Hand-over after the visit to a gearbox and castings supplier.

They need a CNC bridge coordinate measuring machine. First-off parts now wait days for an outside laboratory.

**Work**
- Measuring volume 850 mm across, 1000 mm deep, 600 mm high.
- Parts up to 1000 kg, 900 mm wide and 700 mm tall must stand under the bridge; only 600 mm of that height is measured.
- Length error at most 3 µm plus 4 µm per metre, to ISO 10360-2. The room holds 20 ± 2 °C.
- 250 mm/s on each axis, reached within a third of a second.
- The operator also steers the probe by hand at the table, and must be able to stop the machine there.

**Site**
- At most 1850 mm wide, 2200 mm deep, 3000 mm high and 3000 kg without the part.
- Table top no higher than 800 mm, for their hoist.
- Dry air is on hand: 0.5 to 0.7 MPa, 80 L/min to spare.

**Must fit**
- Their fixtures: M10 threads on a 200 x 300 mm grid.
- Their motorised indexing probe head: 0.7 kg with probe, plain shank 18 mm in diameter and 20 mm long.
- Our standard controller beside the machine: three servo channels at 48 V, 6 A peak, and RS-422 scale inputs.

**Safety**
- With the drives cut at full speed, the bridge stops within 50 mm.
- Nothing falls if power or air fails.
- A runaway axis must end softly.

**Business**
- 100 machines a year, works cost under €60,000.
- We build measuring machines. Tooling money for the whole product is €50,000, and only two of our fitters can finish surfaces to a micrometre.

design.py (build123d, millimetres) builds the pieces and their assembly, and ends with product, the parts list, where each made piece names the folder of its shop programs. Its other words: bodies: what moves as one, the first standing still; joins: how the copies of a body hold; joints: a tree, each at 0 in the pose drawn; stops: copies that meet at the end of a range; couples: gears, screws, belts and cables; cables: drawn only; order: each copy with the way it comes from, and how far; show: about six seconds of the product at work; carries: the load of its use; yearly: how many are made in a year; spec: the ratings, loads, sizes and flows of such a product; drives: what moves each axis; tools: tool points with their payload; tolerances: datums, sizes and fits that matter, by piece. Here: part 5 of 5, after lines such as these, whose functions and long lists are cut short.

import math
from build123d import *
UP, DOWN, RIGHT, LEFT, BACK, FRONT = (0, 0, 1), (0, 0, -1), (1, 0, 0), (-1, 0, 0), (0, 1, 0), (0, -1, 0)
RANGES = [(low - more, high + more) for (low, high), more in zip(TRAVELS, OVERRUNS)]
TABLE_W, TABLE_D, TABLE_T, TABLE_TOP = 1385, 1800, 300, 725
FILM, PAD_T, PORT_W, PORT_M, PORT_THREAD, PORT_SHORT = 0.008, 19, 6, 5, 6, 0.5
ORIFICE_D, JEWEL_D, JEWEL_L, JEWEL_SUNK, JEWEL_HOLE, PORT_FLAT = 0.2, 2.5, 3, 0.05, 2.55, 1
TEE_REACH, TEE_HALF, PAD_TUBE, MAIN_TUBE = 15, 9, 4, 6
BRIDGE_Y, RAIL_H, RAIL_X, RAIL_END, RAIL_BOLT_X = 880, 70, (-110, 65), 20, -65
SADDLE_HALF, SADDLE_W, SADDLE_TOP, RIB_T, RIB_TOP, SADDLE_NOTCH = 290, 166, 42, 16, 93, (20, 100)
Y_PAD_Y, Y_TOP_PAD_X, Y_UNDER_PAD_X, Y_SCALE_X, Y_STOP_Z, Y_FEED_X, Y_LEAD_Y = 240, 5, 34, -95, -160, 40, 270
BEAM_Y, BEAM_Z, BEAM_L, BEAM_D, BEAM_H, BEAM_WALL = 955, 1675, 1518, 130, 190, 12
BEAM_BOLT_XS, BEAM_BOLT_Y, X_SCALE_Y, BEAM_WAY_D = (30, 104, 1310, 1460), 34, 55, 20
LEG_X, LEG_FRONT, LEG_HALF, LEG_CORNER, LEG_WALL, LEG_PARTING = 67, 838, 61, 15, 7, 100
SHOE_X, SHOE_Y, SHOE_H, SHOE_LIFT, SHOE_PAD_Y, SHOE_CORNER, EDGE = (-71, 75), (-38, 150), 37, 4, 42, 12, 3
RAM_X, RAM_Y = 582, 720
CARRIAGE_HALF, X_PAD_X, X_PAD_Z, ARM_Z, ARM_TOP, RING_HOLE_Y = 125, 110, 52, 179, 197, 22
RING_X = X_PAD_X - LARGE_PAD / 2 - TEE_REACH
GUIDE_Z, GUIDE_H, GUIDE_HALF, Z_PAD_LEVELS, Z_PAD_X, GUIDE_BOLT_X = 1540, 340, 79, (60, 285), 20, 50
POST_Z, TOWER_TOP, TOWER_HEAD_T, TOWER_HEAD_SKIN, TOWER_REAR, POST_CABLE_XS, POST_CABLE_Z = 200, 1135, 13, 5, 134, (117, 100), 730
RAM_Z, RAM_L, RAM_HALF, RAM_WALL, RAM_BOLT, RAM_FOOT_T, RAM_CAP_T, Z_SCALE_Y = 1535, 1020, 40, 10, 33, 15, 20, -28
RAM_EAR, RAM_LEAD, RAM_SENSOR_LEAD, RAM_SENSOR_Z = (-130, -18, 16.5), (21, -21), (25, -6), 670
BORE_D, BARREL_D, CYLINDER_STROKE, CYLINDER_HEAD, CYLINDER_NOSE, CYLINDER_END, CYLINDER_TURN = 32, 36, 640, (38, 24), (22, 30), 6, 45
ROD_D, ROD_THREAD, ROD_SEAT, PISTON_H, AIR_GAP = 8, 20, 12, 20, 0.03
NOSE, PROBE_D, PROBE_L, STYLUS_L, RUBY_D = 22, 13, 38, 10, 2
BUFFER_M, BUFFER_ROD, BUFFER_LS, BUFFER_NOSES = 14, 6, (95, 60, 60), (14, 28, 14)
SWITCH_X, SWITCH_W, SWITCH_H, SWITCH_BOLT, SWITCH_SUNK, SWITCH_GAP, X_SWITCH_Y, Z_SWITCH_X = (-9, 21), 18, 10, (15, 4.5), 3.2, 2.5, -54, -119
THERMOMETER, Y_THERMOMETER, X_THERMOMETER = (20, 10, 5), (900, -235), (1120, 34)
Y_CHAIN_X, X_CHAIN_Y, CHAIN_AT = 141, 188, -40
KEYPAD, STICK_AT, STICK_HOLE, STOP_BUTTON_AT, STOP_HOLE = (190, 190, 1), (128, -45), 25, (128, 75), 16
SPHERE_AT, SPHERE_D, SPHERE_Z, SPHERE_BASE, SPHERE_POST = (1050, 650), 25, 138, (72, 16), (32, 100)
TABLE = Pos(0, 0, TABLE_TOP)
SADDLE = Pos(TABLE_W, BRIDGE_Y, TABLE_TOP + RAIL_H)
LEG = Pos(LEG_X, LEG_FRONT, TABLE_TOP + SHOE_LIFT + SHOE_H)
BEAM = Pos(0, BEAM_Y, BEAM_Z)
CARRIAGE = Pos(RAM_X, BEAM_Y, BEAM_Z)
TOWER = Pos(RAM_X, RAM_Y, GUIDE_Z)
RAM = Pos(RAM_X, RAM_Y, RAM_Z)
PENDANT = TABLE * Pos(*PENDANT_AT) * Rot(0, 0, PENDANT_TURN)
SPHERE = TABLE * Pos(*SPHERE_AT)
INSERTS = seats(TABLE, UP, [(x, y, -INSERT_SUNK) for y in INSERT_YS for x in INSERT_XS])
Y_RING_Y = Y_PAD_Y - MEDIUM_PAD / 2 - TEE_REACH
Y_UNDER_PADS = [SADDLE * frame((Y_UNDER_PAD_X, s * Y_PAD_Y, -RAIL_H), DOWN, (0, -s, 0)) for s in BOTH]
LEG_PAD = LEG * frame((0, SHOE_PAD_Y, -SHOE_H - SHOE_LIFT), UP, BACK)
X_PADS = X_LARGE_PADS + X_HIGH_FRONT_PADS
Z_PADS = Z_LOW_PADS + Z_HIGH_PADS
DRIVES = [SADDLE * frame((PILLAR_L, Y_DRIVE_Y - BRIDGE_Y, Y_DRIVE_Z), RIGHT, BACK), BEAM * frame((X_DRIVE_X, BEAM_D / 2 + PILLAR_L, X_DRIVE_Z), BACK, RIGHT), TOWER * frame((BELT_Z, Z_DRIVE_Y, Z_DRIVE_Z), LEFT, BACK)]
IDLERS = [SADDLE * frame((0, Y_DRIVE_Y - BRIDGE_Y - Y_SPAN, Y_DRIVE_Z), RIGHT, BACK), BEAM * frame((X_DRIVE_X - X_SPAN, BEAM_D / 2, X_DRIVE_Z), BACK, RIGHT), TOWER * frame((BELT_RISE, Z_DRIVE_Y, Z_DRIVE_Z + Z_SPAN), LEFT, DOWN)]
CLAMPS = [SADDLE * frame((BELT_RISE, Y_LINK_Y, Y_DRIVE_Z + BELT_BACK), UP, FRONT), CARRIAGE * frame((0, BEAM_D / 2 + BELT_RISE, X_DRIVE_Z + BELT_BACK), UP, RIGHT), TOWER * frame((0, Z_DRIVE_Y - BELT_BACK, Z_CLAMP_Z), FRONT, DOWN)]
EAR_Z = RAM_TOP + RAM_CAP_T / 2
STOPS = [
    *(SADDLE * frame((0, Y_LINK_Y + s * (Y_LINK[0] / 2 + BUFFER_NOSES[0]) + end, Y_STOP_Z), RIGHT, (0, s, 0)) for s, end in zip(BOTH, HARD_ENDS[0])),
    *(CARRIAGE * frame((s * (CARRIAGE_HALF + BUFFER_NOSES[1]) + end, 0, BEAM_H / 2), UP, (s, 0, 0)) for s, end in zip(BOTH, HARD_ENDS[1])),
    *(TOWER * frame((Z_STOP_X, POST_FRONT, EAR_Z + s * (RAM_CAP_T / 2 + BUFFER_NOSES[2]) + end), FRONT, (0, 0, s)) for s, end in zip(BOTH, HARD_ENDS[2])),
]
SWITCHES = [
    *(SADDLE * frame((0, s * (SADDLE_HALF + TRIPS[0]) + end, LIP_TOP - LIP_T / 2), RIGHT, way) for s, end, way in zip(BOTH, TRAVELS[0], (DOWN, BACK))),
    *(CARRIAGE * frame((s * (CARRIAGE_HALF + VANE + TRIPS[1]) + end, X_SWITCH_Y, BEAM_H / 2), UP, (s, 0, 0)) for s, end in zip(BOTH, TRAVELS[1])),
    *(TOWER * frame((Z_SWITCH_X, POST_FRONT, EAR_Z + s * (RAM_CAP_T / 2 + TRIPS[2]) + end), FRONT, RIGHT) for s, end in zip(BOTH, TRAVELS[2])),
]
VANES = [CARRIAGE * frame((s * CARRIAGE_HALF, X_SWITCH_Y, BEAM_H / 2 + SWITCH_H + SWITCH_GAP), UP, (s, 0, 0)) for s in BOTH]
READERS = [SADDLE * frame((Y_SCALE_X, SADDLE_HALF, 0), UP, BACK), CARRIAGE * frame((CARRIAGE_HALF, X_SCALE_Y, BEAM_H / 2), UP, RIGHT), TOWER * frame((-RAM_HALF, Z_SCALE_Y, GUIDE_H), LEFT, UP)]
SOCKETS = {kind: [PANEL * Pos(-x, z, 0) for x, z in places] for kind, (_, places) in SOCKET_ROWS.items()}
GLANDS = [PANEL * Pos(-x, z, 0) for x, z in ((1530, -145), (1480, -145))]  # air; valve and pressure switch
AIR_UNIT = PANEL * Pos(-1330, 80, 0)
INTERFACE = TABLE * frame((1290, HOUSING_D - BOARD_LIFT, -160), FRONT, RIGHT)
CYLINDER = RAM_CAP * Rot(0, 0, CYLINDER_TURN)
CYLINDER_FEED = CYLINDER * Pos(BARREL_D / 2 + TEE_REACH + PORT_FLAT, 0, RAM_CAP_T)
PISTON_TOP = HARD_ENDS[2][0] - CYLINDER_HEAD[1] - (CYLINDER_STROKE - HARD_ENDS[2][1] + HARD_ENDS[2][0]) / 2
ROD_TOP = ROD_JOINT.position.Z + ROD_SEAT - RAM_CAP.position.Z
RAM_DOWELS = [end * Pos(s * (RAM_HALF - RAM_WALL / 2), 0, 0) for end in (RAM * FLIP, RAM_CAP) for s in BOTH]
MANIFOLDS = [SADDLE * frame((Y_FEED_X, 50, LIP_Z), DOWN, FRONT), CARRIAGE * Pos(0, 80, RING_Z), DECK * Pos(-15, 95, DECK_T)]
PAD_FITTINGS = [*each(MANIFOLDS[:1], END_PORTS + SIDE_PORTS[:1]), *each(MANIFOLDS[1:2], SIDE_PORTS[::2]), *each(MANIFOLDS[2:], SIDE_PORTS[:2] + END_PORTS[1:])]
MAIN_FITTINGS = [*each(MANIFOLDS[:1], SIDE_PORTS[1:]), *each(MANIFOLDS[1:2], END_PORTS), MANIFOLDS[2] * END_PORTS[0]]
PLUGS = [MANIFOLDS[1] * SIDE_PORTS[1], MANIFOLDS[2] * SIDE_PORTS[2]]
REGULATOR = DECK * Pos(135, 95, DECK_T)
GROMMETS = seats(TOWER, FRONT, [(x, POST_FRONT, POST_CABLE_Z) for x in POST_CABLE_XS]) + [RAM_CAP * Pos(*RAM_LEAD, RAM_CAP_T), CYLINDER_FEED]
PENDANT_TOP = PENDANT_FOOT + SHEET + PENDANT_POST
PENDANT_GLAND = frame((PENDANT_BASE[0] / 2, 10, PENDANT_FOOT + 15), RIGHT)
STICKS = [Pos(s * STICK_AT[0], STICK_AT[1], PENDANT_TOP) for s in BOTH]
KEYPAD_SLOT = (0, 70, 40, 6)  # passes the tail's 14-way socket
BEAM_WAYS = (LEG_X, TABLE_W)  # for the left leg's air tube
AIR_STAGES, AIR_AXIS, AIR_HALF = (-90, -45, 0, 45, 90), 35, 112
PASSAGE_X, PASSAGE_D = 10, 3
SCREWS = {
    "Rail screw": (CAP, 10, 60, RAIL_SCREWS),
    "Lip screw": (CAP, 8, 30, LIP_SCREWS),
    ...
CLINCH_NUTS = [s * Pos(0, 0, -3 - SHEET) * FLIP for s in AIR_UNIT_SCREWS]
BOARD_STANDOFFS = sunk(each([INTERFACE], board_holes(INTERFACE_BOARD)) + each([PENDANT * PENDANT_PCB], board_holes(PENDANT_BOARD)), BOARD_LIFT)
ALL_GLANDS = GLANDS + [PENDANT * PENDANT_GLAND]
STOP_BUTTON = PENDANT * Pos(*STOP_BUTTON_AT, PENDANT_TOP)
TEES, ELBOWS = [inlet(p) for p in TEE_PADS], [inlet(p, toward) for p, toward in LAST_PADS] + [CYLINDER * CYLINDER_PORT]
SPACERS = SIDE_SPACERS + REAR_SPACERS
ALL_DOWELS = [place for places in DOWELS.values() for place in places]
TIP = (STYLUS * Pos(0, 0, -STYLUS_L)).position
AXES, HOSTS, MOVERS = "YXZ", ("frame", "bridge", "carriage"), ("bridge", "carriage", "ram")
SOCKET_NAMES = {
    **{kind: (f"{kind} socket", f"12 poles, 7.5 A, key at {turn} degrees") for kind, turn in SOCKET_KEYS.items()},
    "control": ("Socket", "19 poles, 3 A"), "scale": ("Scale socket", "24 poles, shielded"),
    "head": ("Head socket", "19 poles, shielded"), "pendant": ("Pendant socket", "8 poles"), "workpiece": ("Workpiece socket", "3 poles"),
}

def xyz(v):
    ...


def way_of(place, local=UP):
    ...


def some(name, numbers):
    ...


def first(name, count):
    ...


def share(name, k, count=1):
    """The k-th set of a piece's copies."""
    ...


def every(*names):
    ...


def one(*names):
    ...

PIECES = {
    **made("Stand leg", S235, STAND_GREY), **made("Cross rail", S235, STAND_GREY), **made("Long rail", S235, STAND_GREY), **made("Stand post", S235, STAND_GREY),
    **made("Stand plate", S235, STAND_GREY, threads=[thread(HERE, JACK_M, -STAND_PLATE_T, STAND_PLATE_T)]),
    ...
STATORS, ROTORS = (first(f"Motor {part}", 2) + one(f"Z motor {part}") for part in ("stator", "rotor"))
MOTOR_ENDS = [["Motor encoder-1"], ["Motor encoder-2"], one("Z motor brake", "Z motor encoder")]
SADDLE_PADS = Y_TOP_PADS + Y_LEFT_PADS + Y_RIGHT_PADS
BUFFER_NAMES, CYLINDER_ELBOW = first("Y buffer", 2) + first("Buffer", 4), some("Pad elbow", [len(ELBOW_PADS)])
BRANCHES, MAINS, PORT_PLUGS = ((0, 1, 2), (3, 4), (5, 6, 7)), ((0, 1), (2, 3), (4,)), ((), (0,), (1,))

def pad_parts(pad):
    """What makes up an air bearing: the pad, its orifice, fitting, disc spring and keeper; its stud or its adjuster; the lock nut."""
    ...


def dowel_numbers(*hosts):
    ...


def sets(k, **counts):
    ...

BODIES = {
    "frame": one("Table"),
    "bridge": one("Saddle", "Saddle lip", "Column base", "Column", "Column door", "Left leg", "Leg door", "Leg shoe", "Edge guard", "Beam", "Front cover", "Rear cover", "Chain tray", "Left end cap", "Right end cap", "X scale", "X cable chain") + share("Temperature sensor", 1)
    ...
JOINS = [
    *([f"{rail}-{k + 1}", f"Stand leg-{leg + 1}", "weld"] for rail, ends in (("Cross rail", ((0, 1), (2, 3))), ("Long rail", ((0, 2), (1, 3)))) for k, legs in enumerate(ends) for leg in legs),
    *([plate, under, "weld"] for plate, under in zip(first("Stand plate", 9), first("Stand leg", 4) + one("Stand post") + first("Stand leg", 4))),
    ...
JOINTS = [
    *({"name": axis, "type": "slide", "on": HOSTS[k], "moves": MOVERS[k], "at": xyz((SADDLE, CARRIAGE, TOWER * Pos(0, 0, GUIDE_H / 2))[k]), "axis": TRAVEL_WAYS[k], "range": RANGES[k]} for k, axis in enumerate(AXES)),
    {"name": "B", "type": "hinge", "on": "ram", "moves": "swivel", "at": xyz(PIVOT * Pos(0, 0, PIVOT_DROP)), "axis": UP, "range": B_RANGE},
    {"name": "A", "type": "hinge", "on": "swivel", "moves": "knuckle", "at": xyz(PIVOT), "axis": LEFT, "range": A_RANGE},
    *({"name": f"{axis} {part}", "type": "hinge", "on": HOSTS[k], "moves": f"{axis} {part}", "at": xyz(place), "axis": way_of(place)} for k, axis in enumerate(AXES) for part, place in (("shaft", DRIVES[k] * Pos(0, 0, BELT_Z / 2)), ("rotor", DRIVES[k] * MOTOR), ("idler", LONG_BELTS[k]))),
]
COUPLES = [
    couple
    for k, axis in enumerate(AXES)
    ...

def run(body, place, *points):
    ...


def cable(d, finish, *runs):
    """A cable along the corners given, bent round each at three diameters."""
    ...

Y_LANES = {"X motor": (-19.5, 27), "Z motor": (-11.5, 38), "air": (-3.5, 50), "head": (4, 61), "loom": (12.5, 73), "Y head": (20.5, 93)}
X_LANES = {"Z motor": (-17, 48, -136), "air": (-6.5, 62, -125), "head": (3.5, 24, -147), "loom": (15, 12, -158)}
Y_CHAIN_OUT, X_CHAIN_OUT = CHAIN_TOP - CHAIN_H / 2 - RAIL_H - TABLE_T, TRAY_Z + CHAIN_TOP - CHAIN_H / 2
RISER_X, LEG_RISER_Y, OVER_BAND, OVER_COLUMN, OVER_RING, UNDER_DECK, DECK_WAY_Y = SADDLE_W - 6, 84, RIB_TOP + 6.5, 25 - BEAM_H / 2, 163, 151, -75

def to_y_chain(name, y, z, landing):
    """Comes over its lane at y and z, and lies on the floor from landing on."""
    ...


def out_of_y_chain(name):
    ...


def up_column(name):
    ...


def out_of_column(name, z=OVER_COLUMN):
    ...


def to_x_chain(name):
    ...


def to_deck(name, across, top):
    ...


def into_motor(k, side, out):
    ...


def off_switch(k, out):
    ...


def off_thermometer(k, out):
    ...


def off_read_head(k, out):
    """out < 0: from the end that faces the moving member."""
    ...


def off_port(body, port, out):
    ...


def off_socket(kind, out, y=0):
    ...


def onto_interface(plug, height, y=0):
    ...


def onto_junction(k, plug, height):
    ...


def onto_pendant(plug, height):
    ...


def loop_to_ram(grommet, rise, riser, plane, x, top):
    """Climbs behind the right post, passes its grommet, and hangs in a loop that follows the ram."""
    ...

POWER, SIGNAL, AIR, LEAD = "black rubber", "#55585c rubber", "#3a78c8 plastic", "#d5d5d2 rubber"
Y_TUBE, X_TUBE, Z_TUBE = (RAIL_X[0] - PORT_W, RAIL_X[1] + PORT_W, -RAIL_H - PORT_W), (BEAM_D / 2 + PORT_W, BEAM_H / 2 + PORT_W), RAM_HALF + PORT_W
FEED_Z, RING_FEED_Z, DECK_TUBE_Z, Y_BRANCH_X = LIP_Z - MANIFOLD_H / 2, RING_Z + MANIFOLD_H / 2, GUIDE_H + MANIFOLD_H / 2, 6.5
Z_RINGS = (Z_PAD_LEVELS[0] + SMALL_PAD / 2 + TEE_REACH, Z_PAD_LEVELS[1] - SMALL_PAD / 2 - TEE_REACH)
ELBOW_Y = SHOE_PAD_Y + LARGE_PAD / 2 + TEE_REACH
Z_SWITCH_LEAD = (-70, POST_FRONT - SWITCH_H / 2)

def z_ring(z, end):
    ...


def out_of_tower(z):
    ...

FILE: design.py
# Supplies, all from the controller through the sockets of the rear cap:
#   48 V, 3 x 6 A peak from three servo amplifiers: a motor socket and a shielded hybrid cable for each motor, with its encoder pairs (5 V) and, for Z, the brake (24 V, 0.3 A);
#   24 V, 1.5 A: control socket -> interface board -> air valve, pressure switch, braking relay, pendant, junction boards, and six limit switches, each on an input of its own;
#   5 V, 0.27 A for each read head, made from the 24 V on the board next to it; A, B and the reference mark go as RS-422 pairs by loom and scale socket to the counters, and each axis homes on its mark;
#   12 V, 0.5 A from the head controller: head socket -> a shielded cable of 19 cores -> the head's two motors, encoders and locks, and the probe.
# Temperature sensors on table, beam and ram, and the socket for one on the work, share a two-wire bus; the controller corrects each scale and the work by them.
# The stop button's two contacts run as two channels to the controller's safety relay, which watches them for shorts and closes again only on a reset; the pressure switch trips it too.
# It cuts the amplifiers and drops the Z brake and the braking relay, which shorts the Y and X motors: from 250 mm/s the bridge stops in 35 mm, the carriage in 13.
# Air, 0.4 MPa, 30 L/min: air unit -> three manifolds -> 29 pads, on films of about 8 um; balance regulator, 0.13 MPa -> balance cylinder, 98 N.
CABLES = [
    cable(7, POWER, off_socket("Y motor", 90, -3.5), run("frame", TABLE, (1470, 1775, -230)), into_motor(0, -1, 60)),
    cable(7, POWER, off_socket("X motor", 60, -3.5), to_y_chain("X motor", 1800, -262, 1730), out_of_y_chain("X motor"), up_column("X motor"), out_of_column("X motor", -65), into_motor(1, 1, 50)),
    cable(7, POWER, off_socket("Z motor", 85), to_y_chain("Z motor", 1750, -262, 1680), out_of_y_chain("Z motor"), up_column("Z motor"), out_of_column("Z motor"), to_x_chain("Z motor"), to_deck("Z motor", 72, 345), into_motor(2, -1, 75)),
    cable(5, POWER, off_socket("Y motor", 42, 3.5), onto_interface("brake", 32, 2.6)),
    cable(5, POWER, off_socket("X motor", 40, 3.5), run("frame", TABLE, (1500, 1860, -228), (1440, 1868, -228), (1400, 1868, -228)), run("frame", INTERFACE, (80, -68, 28)), onto_interface("brake", 28, -2.6)),
    cable(7, SIGNAL, off_socket("control", 55), onto_interface("controller", 45)),
    cable(8, SIGNAL, off_socket("scale", 60), onto_interface("scales", 50)),
    cable(8, SIGNAL, onto_interface("loom", 74)[::-1], run("frame", TABLE, (1405, 1816, -134), (1470, 1810, -175)), to_y_chain("loom", 1790, -215, 1560), out_of_y_chain("loom"), up_column("loom"), out_of_column("loom", 155), onto_junction(0, "in", 55)),
    cable(8, SIGNAL, onto_junction(0, "out", 55)[::-1], run("bridge", BEAM, (1402, 160, 155), (1402, 160, OVER_COLUMN)), to_x_chain("loom"), to_deck("loom", 100, 270), onto_junction(1, "in", 60)),
    cable(6, SIGNAL, off_socket("head", 50), to_y_chain("head", 1810, -215, 1600), out_of_y_chain("head"), up_column("head"), out_of_column("head"), to_x_chain("head"), to_deck("head", 88, 366), run("carriage", TOWER, (POST_CABLE_XS[0], 160, 501), (POST_CABLE_XS[0], 60, 501)), loop_to_ram(0, 0, 60, RAM_LEAD[1], 70, 65), run("ram", RAM, (*RAM_LEAD, RAM_L + 65), (*RAM_LEAD, 200), (0, 0, 80), (0, 0, -8))),
    cable(6, SIGNAL, off_socket("pendant", 48), onto_interface("pendant", 38)),
    cable(3, SIGNAL, off_socket("workpiece", 40), onto_interface("workpiece", 30)),
    cable(5, SIGNAL, run("frame", AIR_UNIT, (AIR_STAGES[0], -50, AIR_AXIS), (AIR_STAGES[0], -150, AIR_AXIS)), run("frame", GLANDS[1], (0, 0, 50), (0, 0, -42)), run("frame", INTERFACE, (150, 66, 32), (20, 66, 32)), onto_interface("air", 32)),
    cable(4, SIGNAL, onto_interface("Y head", 74)[::-1], run("frame", TABLE, (1405, 1816, -165), (1460, 1800, -200)), to_y_chain("Y head", 1780, -215, 1520), out_of_y_chain("Y head"), run("bridge", SADDLE, (RISER_X, Y_LANES["Y head"][1], 55), (Y_SCALE_X, Y_LANES["Y head"][1], 55), (Y_SCALE_X, Y_LEAD_Y, 55)), off_read_head(0, Y_LEAD_Y - SADDLE_HALF - 6)[::-1]),
    cable(4, SIGNAL, off_switch(0, 168), run("frame", TABLE, (TABLE_W + SWITCH_H / 2, 1815, -220)), onto_interface("front switch", 75)),
    cable(4, SIGNAL, off_switch(1, 107), onto_interface("rear switch", 75)),
    cable(3, SIGNAL, off_thermometer(0, 905), onto_interface("table", 75)),
    cable(4, SIGNAL, off_switch(2, 14), run("bridge", BEAM, (58, -44, 122), (BEAM_BOLT_XS[0], -BEAM_BOLT_Y, 122), (BEAM_BOLT_XS[0], -BEAM_BOLT_Y, 60), (BEAM_BOLT_XS[3], -BEAM_BOLT_Y, 60), (BEAM_BOLT_XS[3], -BEAM_BOLT_Y, 145)), onto_junction(0, "low switch", 45)),
    cable(4, SIGNAL, off_switch(3, 25), run("bridge", BEAM, (1380, X_SWITCH_Y, 135)), onto_junction(0, "high switch", 35)),
    cable(3, SIGNAL, off_thermometer(1, 20), run("bridge", BEAM, (1200, BEAM_BOLT_Y, 60), (BEAM_BOLT_XS[3], BEAM_BOLT_Y, 60), (BEAM_BOLT_XS[3], BEAM_BOLT_Y, 130)), onto_junction(0, "sensor", 30)),
    cable(4, SIGNAL, off_read_head(1, 15), run("carriage", CARRIAGE, (CARRIAGE_HALF + 56, X_SCALE_Y, UNDER_DECK), (100, -45, UNDER_DECK), (-115, -45, UNDER_DECK), (-115, DECK_WAY_Y, UNDER_DECK), (-115, DECK_WAY_Y, 243)), onto_junction(1, "X head", 33)),
    cable(4, SIGNAL, off_read_head(2, 15), run("carriage", TOWER, (-62, 10, 396), (-62, 100, 396), (-114, 112, 396), (-114, 240, 396)), onto_junction(1, "Z head", 51)),
    cable(4, SIGNAL, off_switch(4, 28), out_of_tower(414), onto_junction(1, "low switch", 69)),
    cable(4, SIGNAL, off_switch(5, 28), run("carriage", TOWER, (Z_SWITCH_LEAD[0], 60, EAR_Z + 11), (Z_SWITCH_LEAD[0], 60, 432)), out_of_tower(432), onto_junction(1, "high switch", 87)),
    cable(2, SIGNAL, onto_junction(1, "sensor", 174)[::-1], run("carriage", TOWER, (POST_CABLE_XS[1], 180, 519), (POST_CABLE_XS[1], 60, 519)), loop_to_ram(1, 2, 60, -13, 65, 45), run("ram", RAM, (*RAM_SENSOR_LEAD, RAM_L + 45), (*RAM_SENSOR_LEAD, RAM_SENSOR_Z + 80)), off_thermometer(2, 20)[::-1]),
    cable(6, LEAD, onto_pendant("lead", 38)[::-1], run("frame", PENDANT * PENDANT_GLAND, (0, 0, -40), (0, 0, 45)), run("frame", TABLE, (1035, 480, 3), (1140, 740, 3), (1115, 1040, 3), (1165, 1650, 3), (1160, 1790, 25), (1160, 1850, 25), (1160, 1970, -250)), run("frame", SOCKETS["pendant"][0], (0, 0, 70), (0, 0, 5))),
    *(cable(3, SIGNAL, run("frame", PENDANT * place, (0, 0, -20), (-math.copysign(40, place.position.X), 0, -20)), onto_pendant(plug, 26)) for place, plug in ((STICKS[0] * Pos(STICK_HOLE / 2, 0, 0), "left stick"), (STICKS[1] * Pos(-STICK_HOLE / 2, 0, 0), "right stick"), (Pos(STOP_BUTTON_AT[0] - STOP_HOLE / 2, STOP_BUTTON_AT[1], PENDANT_TOP), "stop"))),
    cable(1, SIGNAL, run("frame", PENDANT, (*KEYPAD_SLOT[:2], PENDANT_TOP), (*KEYPAD_SLOT[:2], PENDANT_TOP - 15)), onto_pendant("keypad", 26)),
    cable(MAIN_TUBE, AIR, run("frame", AIR_UNIT, (-AIR_HALF - 12, 0, AIR_AXIS), (-190, 0, AIR_AXIS)), run("frame", GLANDS[0], (0, 0, 50), (0, 0, -50)), to_y_chain("air", 1800, -195, 1640), run("bridge", SADDLE, *((Y_CHAIN_X - Y_LANES["air"][0], 5, z) for z in (Y_CHAIN_OUT, FEED_Z))), off_port("bridge", MAIN_FITTINGS[1], 20)[::-1]),
    cable(MAIN_TUBE, AIR, off_port("bridge", MAIN_FITTINGS[0], 97), up_column("air"), out_of_column("air"), to_x_chain("air"), run("carriage", CARRIAGE, (X_LANES["air"][1], X_CHAIN_Y + X_LANES["air"][0], RING_FEED_Z), (105, 140, RING_FEED_Z)), off_port("carriage", MAIN_FITTINGS[3], 31)[::-1]),
    cable(MAIN_TUBE, AIR, off_port("carriage", MAIN_FITTINGS[2], 56), run("carriage", CARRIAGE, *((X_LANES["air"][2], y, z) for y, z in ((30, 158), (DECK_WAY_Y, 158), (DECK_WAY_Y, 225), (-45, 225))), (-103, -20, 216)), off_port("carriage", MAIN_FITTINGS[4], 19)[::-1]),
    *(cable(PAD_TUBE, AIR, off_port("bridge", PAD_FITTINGS[k], 10), run("bridge", SADDLE, (Y_BRANCH_X, s * (Y_RING_Y - 22), FEED_Z), *((x, s * Y_RING_Y, z) for x, z in ((Y_BRANCH_X, FEED_Z), (Y_BRANCH_X, Y_TUBE[2]), Y_TUBE[1:], (Y_TUBE[1], PORT_W), (Y_TUBE[0], PORT_W), (Y_TUBE[0], -RAIL_H / 2))))) for k, s in ((0, 1), (1, -1))),
    cable(PAD_TUBE, AIR, off_port("bridge", PAD_FITTINGS[2], 20), run("bridge", SADDLE, (RISER_X, LEG_RISER_Y, FEED_Z)), up_column("leg"), run("bridge", BEAM, (BEAM_WAYS[1], 0, -60), (BEAM_WAYS[0], 0, -60)), run("bridge", LEG, (0, BEAM_Y - LEG_FRONT, 700), (0, ELBOW_Y, 300), (0, ELBOW_Y, PORT_W - SHOE_H - SHOE_LIFT))),
    *(cable(PAD_TUBE, AIR, off_port("carriage", PAD_FITTINGS[k], 8), run("carriage", CARRIAGE, *((s * RING_X, y, z) for y, z in ((RING_HOLE_Y, RING_FEED_Z), (RING_HOLE_Y, X_TUBE[1]), (-X_TUBE[0], X_TUBE[1]), (-X_TUBE[0], -X_TUBE[1]), (X_TUBE[0], -X_TUBE[1]), (X_TUBE[0], X_PAD_Z))))) for k, s in ((3, -1), (4, 1))),
    cable(PAD_TUBE, AIR, off_port("carriage", PAD_FITTINGS[5], 10), run("carriage", TOWER, (-55, 26, DECK_TUBE_Z), (-55, 26, 300), (-Z_TUBE, 26, Z_RINGS[1])), z_ring(Z_RINGS[1], 0)),
    cable(PAD_TUBE, AIR, off_port("carriage", PAD_FITTINGS[6], 10), run("carriage", TOWER, (-Z_TUBE, 220, DECK_TUBE_Z), (-Z_TUBE, 36, DECK_TUBE_Z), (-Z_TUBE, 36, Z_RINGS[0])), z_ring(Z_RINGS[0], -Z_PAD_X)),
    cable(PAD_TUBE, AIR, off_port("carriage", PAD_FITTINGS[7], 8), run("carriage", REGULATOR, (-40, 0, 16), (-30, 0, 16))),
    cable(PAD_TUBE, AIR, run("carriage", REGULATOR, (-30, 0, 34), (-60, 0, 34), (-60, 0, 143)), run("carriage", TOWER, (POST_CABLE_XS[1], 215, 483), (POST_CABLE_XS[1], 52, 483)), loop_to_ram(1, -1, 52, -5, 60, 55), run("ram", CYLINDER_FEED, (0, 0, 35), (0, 0, -RAM_CAP_T - CYLINDER_HEAD[1] / 2))),
]


# ---------------------------------------------------------------- order of assembly
def put(names, way=UP, travel=60):
    return [{"put": names, "from": list(way), "travel": travel}]


def along(names, places, travel, local=UP):
    """Copies that come in along their own axes, one step for each direction."""
    ways = [way_of(p, local) for p in places]
    return [step for way in dict.fromkeys(map(tuple, ways)) for step in put([n for n, w in zip(names, ways) if tuple(w) == way], way, travel)]


def drive_in(name, k=0, count=None):
    _, _, length, places = SCREWS[name]
    numbers = range(len(places)) if count is None else range(k * count, (k + 1) * count)
    return along(some(name, numbers), [places[j] for j in numbers], length + 5)


def fit(name, places, numbers, travel=25):
    return along(some(name, numbers), [places[j] for j in numbers], travel)


def aside(name, steps, way=UP, travel=100):
    return [{"group": name, "steps": steps}, *put([f"@{name}"], way, travel)]


def laid(name):
    return [{"put": [name], "in_place": "wound"}]


def fit_pads(pads):
    """Each pad is snapped onto its ball, backed off from the way; the films are set later, with the air on."""
    steps = []
    for p in pads:
        pad, orifice, fitting, spring, keeper, ball, nut = pad_parts(p)
        out, back = way_of(p), way_of(p, DOWN)
        unit = put(pad) + put(orifice, back, 5) + put(fitting, way_of(p, RIGHT), 10) + put(spring, out, 10) * len(spring) + put(keeper, out, 6)
        steps += put(ball, out, 45) + put(nut, out, 15) * len(nut) + aside(pad[0].lower(), unit, back, 12)
    return steps


def fit_manifold(k):
    ports = fit("Branch fitting", PAD_FITTINGS, BRANCHES[k], 10) + fit("Main fitting", MAIN_FITTINGS, MAINS[k], 10) + fit("Port plug", PLUGS, PORT_PLUGS[k], 10)
    return aside(f"manifold {k + 1}", put(share("Manifold", k)) + ports, way_of(MANIFOLDS[k]), 30) + drive_in("Manifold screw", k, 2)


def drive_unit(k):
    out, back, axis = way_of(DRIVES[k]), way_of(DRIVES[k], DOWN), AXES[k]
    shaft = put(share("Drive shaft", k)) + [step for j, way in ((2 * k, back), (2 * k + 1, out)) for step in put(sets(j, Bearing_inner_ring=1, Bearing_outer_ring=1), way, 45)]
    motor = put([STATORS[k], ROTORS[k], *MOTOR_ENDS[k]]) + put(share("Motor pulley", k), back, 30) + drive_in("Pinion set screw", k, 1)
    return (
        put(share("Bearing housing", k)) + aside(f"{axis} spindle", shaft, back, 70) + put(share("Drive plate", k), back, 40) + drive_in("Housing screw", k, 3)
        + put(share("Pulley key", k, 2), way_of(DRIVES[k], BACK), 6) + put(share("Reduction pulley", k), back, 25) + put(share("Drive pulley", k), out, 35) + drive_in("Pulley set screw", k, 2)
        + aside(f"{axis} motor", motor, out, 40) + put(share("Motor nut plate", k), back, 25) + drive_in("Motor screw", k, 4) + laid(f"Reduction belt-{k + 1}")
    )


def fit_drive(k, way=None):
    unit = drive_unit(k) + put(share("Drive pillar", k, 4), way_of(DRIVES[k], DOWN), 30)
    return aside(f"{AXES[k]} drive", unit, way or way_of(DRIVES[k]), 260 if way else 60) + drive_in("Pillar screw", k, 4)


def fit_tensioner(k):
    out = way_of(IDLERS[k])
    lug = put(share("Tension lug", k)) + drive_in("Tension screw", k, 1)
    return (
        put(share("Tensioner", k), out, 15) + drive_in("Tensioner screw", k, 2) + aside(f"{AXES[k]} lug", lug, out, 20) + drive_in("Lug screw", k, 2)
        + put(share("Idler post", k), out, 10) + put(sets(k, Idler_hub=1, Idler_pulley=1), out, 10) + drive_in("Idler screw", k, 1)
    )


def fit_clamp(k):
    return put(share("Belt clamp", k), way_of(CLAMPS[k], DOWN), 30) + drive_in("Link screw", k, 2)


def fit_belt(k):
    return laid(f"{AXES[k]} belt-1") + put(share("Clamp cap", k), way_of(IDLERS[k]), 40) + drive_in("Clamp screw", k, 4)


def fit_stops(k):
    steps = []
    for j in (2 * k, 2 * k + 1):
        bracket = put(share("Stop bracket", j)) + put([BUFFER_NAMES[j]], way_of(STOPS[j], LEFT), BUFFER_LS[k]) + put(share("Buffer nut", j), way_of(STOPS[j], RIGHT), BUFFER_LS[k])
        steps += aside(f"stop {j + 1}", bracket, way_of(STOPS[j]), 30) + drive_in("Stop screw", j, 2)
    return steps


def fit_switches(k):
    return [step for j in (2 * k, 2 * k + 1) for step in put(share("Limit switch", j), way_of(SWITCHES[j]), 10) + drive_in("Switch screw", j, 2)]


def fit_read_head(k):
    head = put(share("Read head", k), way_of(READERS[k], FRONT), 20) + drive_in("Read head screw", k, 2)
    return aside(f"{AXES[k]} read head", put(share("Read bracket", k)) + head, way_of(READERS[k], RIGHT), 30) + drive_in("Read bracket screw", k, 2)


def fit_chain_arm(k, way):
    arm = put(one(f"{AXES[k]} chain arm")) + put(share("Chain end", k), DOWN, 20) + drive_in("Chain end screw", k, 2)
    return aside(f"{AXES[k]} chain arm", arm, way, 30) + drive_in("Arm screw", k, 2)


def fit_junction(k):
    return put(share("Junction spacer", k, 4), UP, 10) + put(share("Junction board", k), UP, 30) + drive_in("Junction screw", k, 4)


def locked(name, nut, places, numbers, nuts=None):
    return fit(name, places, numbers, 35) + along(some(nut, nuts or numbers), [places[j] for j in numbers], 30, DOWN)


def press_in(name, places, numbers, local, travel):
    return along(some(name, numbers), [places[j] for j in numbers], travel, local)


def dowelled(host):
    return put(one(host)) + fit("Dowel", ALL_DOWELS, dowel_numbers(host), 15)


STAND = (
    put(first("Stand leg", 4)) + put(first("Cross rail", 2) + first("Long rail", 2), UP, 260) + put(one("Stand post")) + put(first("Stand plate", 5)) + put(some("Stand plate", range(5, 9)), DOWN)
    + put(some("Jack nut", range(5, 9)), DOWN, 20) + put(first("Levelling foot", 4), DOWN, 100) + put(first("Jack nut", 5), UP, 20) + put(first("Jack screw", 5), UP, 80)
)
LIP = put(one("Saddle lip")) + fit_pads(Y_UNDER_PADS) + fit_manifold(0) + put(one("Y link"), DOWN, 20) + drive_in("Y link screw") + fit_clamp(0)
COLUMN_SET = dowelled("Column") + put(one("Column base"), DOWN, 30) + drive_in("Column screw")
LEG_SET = dowelled("Leg shoe") + fit_pads([LEG_PAD]) + dowelled("Left leg") + drive_in("Shoe screw") + put(one("Edge guard"), LEFT, 20) + drive_in("Guard screw")
CARRIAGE_SET = dowelled("Carriage") + fit_pads(X_PADS) + fit_manifold(1) + put(one("X link"), BACK, 20) + drive_in("X link screw") + fit_clamp(1) + fit_chain_arm(1, BACK) + along(first("Limit vane", 2), VANES, 20, RIGHT) + drive_in("Vane screw")
BEAM_SET = put(one("Beam")) + put(one("X scale"), UP, 10) + put(share("Temperature sensor", 1), RIGHT, BEAM_L - X_THERMOMETER[0] + 20) + aside("carriage", CARRIAGE_SET, LEFT, RAM_X + CARRIAGE_HALF + 10)
BALANCE = (
    put(one("Ram cap")) + put(one("Cylinder barrel", "Cylinder rod"), DOWN, ROD_TOP + 10) + put(one("Cylinder nut"), UP, ROD_TOP) + put(CYLINDER_ELBOW, way_of(ELBOWS[-1]), 10)
    + fit("Grommet", GROMMETS, (2, 3), 12) + put(one("Rod nut"), UP, ROD_THREAD) + put(one("Rod joint"), UP, ROD_SEAT + 5)
)
RAM_SET = (
    put(one("Ram")) + fit("Ram dowel", RAM_DOWELS, range(len(RAM_DOWELS)), 10) + put(one("Z scale"), LEFT, 10) + put(share("Temperature sensor", 2), UP, RAM_L - RAM_SENSOR_Z + 20)
    + aside("balance cylinder", BALANCE, UP, CYLINDER_STROKE + 60) + drive_in("Ram cap screw") + put(one("Z link"), BACK, 10) + drive_in("Z link screw") + fit_clamp(2)
)
REAR_CAP = (
    put(one("Rear cap")) + press_in("Clinch nut", CLINCH_NUTS, range(2), UP, 10) + press_in("Board standoff", BOARD_STANDOFFS, range(6), DOWN, 15)
    + [step for kind, (name, _) in SOCKET_NAMES.items() for step in locked(name, f"{name} nut", SOCKETS[kind], range(len(SOCKETS[kind])))] + locked("Gland", "Gland nut", ALL_GLANDS, range(2))
    + put(one("Interface board"), FRONT, 30) + drive_in("Board screw", 0, 6) + put(one("Air unit"), BACK, 30) + drive_in("Air unit screw")
)
PENDANT_LID_SET = (
    put(one("Pendant lid")) + put(first("Pendant standoff", 4), UP, 60) + locked("Joystick", "Joystick nut", STICKS, range(2)) + locked("Stop button", "Stop button nut", [STOP_BUTTON], range(1)) + put(one("Keypad"), UP, 10)
)
PENDANT_SET = (
    put(one("Pendant base")) + press_in("Board standoff", BOARD_STANDOFFS, range(6, 10), DOWN, 15) + locked("Gland", "Gland nut", ALL_GLANDS, [2]) + put(one("Pendant board"), UP, 40) + fit("Board screw", SCREWS["Board screw"][3], range(6, 10), 15)
    + aside("pendant lid", PENDANT_LID_SET, UP, 60) + drive_in("Pendant screw") + put(first("Pendant foot", 4), DOWN, 10)
)
ORDER = [
    *aside("stand", STAND), *put(first("Isolator", 3), UP, 20), *put(one("Table"), UP, 100), *put(first("Table insert", len(INSERTS)), UP, 40),
    *put(one("Y rail")), *drive_in("Rail screw"), *put(one("Y scale"), UP, 10), *put(one("Temperature sensor"), RIGHT, 10), *fit_drive(0), *fit_tensioner(0),
    *aside("saddle", dowelled("Saddle") + fit_pads(SADDLE_PADS), UP, 120), *aside("lip", LIP, DOWN, 60), *drive_in("Lip screw"), *fit_read_head(0), *fit_stops(0), *fit_switches(0), *fit_belt(0), *fit_chain_arm(0, RIGHT),
    *put(first("Band bracket", 2), UP, 160), *drive_in("Band bracket screw"), *put(one("Cover band"), UP, 30), *put(first("Band strip", 2), UP, 10), *drive_in("Strip screw"),
    *aside("column", COLUMN_SET, UP, 50), *drive_in("Base screw"), *aside("left leg", LEG_SET, UP, 100),
    *aside("beam", BEAM_SET, UP, 100), *drive_in("Beam screw"), *fit_drive(1), *fit_tensioner(1), *fit_belt(1), *fit_read_head(1), *fit_stops(1), *fit_switches(1), *fit_junction(0),
    *aside("ram guide", put(one("Ram guide")) + fit_pads(Z_PADS), FRONT, 60), *drive_in("Guide screw"), *aside("ram", RAM_SET, UP, GUIDE_H + 20), *fit_read_head(2),
    *aside("deck", put(one("Deck")) + put(first("Hood post", 2), UP, 10) + drive_in("Hood post screw"), UP, 30), *drive_in("Deck screw"), *put(one("Z drive bracket"), UP, 30), *drive_in("Z bracket screw"), *fit_drive(2, BACK),
    *fit_manifold(2), *put(one("Balance regulator"), UP, 30), *drive_in("Regulator screw"), *fit_junction(1),
    *put(one("Right post"), RIGHT, 60), *drive_in("Post screw", 1, 3), *fit_tensioner(2), *fit_belt(2), *aside("left post", put(one("Left post")) + fit_switches(2), LEFT, 60), *drive_in("Post screw", 0, 3), *fit_stops(2),
    *fit("Grommet", GROMMETS, range(2), 12), *put(one("Tower head"), UP, 30), *drive_in("Tower head screw"), *put(one("Hanger washer"), UP, 15), *put(one("Hanger nut"), UP, 15),
    *put(one("Left end cap"), LEFT, 20), *drive_in("End cap screw", 0, 4), *put(one("Front cover"), RIGHT, BEAM_L + 20), *put(one("Right end cap"), RIGHT, 20), *drive_in("End cap screw", 1, 4),
    *put(one("Chain tray"), BACK, 120), *drive_in("Tray screw"), *laid("X cable chain-1"), *drive_in("Chain screw", 1, 2), *put(one("Rear cover"), BACK, 300), *drive_in("Rear cover screw"),
    *put(one("Front hood"), UP, 300), *put(one("Rear hood"), BACK, 130), *drive_in("Hood screw"), *fit("Cover spacer", SPACERS, range(len(SPACERS)), 12),
    *put(one("Tower lid"), DOWN, 20), *drive_in("Lid screw"), *put(one("Ram cover"), FRONT, 270), *drive_in("Ram cover screw"), *put(one("Tower panel"), UP, 600), *drive_in("Panel screw"),
    *put(one("Ram foot"), DOWN, 20), *put(every("Ram foot screw"), DOWN, 35), *put(one("Probe head", "Head swivel", "Head knuckle"), DOWN, 30), *drive_in("Shank screw"), *put(one("Touch probe"), DOWN, 10), *put(one("Stylus"), DOWN, 10),
    *put(one("Column door", "Leg door"), BACK, 20), *drive_in("Door screw"), *put(first("Housing block", 3), UP, 30), *drive_in("Block screw"),
    *put(one("Inner wall"), LEFT, 70), *drive_in("Wall screw", 0, 3),
    *put(one("Outer wall"), RIGHT, 230), *drive_in("Floor screw"), *laid("Y cable chain-1"), *drive_in("Chain screw", 0, 2), *put(first("Housing hatch", 2), RIGHT, 20), *drive_in("Hatch screw"),
    *put(one("Front cap"), FRONT, 70), *aside("rear cap", REAR_CAP, BACK, 110), *fit("Wall screw", SCREWS["Wall screw"][3], range(3, 11), 15),
    *put(one("Sphere base"), UP, 20), *put(one("Sphere post"), UP, 40), *put(one("Reference sphere"), UP, 15), *aside("pendant", PENDANT_SET, UP, 50),
]

POLE = SPHERE.position + Vector(0, 0, SPHERE_Z + (SPHERE_D + RUBY_D) / 2) - TIP
SHOW = [
    {"move": {"X": POLE.X, "Y": POLE.Y, "Z": POLE.Z + 40}, "seconds": 1.8},
    {"move": {"Z": POLE.Z}, "seconds": 0.5},
    {"move": {"Z": POLE.Z + 150}, "seconds": 0.6},
    {"move": {"X": 0, "Y": 480, "A": 90, "B": 90}, "seconds": 1.6},
    {"move": {"X": -280, "Y": -300, "Z": -400, "B": -90}, "seconds": 2},
    {"move": {"X": 0, "Y": 0, "Z": 0, "A": 0, "B": 0}, "seconds": 1.5},
]

product = {
    "name": "Moving-bridge CNC coordinate measuring machine (Cartesian measuring robot)",
    "yearly": 100,
    "pieces": PIECES,
    "bodies": BODIES,
    "joins": JOINS,
    "joints": JOINTS,
    "stops": [{"joint": axis, "at": end, "between": [("Y link-1", "Carriage-1", "Ram cap-1")[k], BUFFER_NAMES[2 * k + j]]} for k, axis in enumerate(AXES) for j, end in enumerate(RANGES[k])],
    "couples": COUPLES,
    # 0.36 N m through 8 to 1 on a 15.9 mm pulley radius, at 90%
    "drives": [
        *({"joint": axis, "by": [STATORS[k], ROTORS[k]], "rated": 160, "peak": 320, "speed": 250, "brake": axis == "Z"} for k, axis in enumerate(AXES)),
        {"joint": "B", "by": one("Probe head", "Head swivel"), "rated": 0.45, "peak": 0.45, "speed": 60, "brake": True},
        {"joint": "A", "by": one("Head swivel", "Head knuckle"), "rated": 0.45, "peak": 0.45, "speed": 60, "brake": True},
    ],
    # what the head can swing beyond the probe
    "tools": [{"on": "Stylus-1", "at": xyz(TIP), "payload_kg": 0.2}],
    "carries": [{"on": ["Table-1"], "newtons": 9810}],
    "cables": CABLES,
    "order": ORDER,
    "show": SHOW,
    "tolerances": {"together": [["Saddle", "Saddle lip"], ["Saddle", "Column base"], ["Column base", "Column"], ["Column", "Beam"], ["Left leg", "Beam"], ["Leg shoe", "Left leg"], ["Carriage", "Ram guide"], ["Ram", "Ram foot"], ["Ram", "Ram cap"]]},
    "spec": {
        "grams": 2700000, "size": [1635, 1980, 2675], "volts": 48, "watts": 400,
        "flows": [{"of": "air", "bar": 1.3, "in": xyz(ELBOWS[-1] * Pos(TEE_HALF - 2, 0, TEE_REACH + PORT_FLAT)), "out": xyz(CYLINDER * Pos(PASSAGE_X, 0, PISTON_TOP + 10)), "bore": 2}],
    },
}
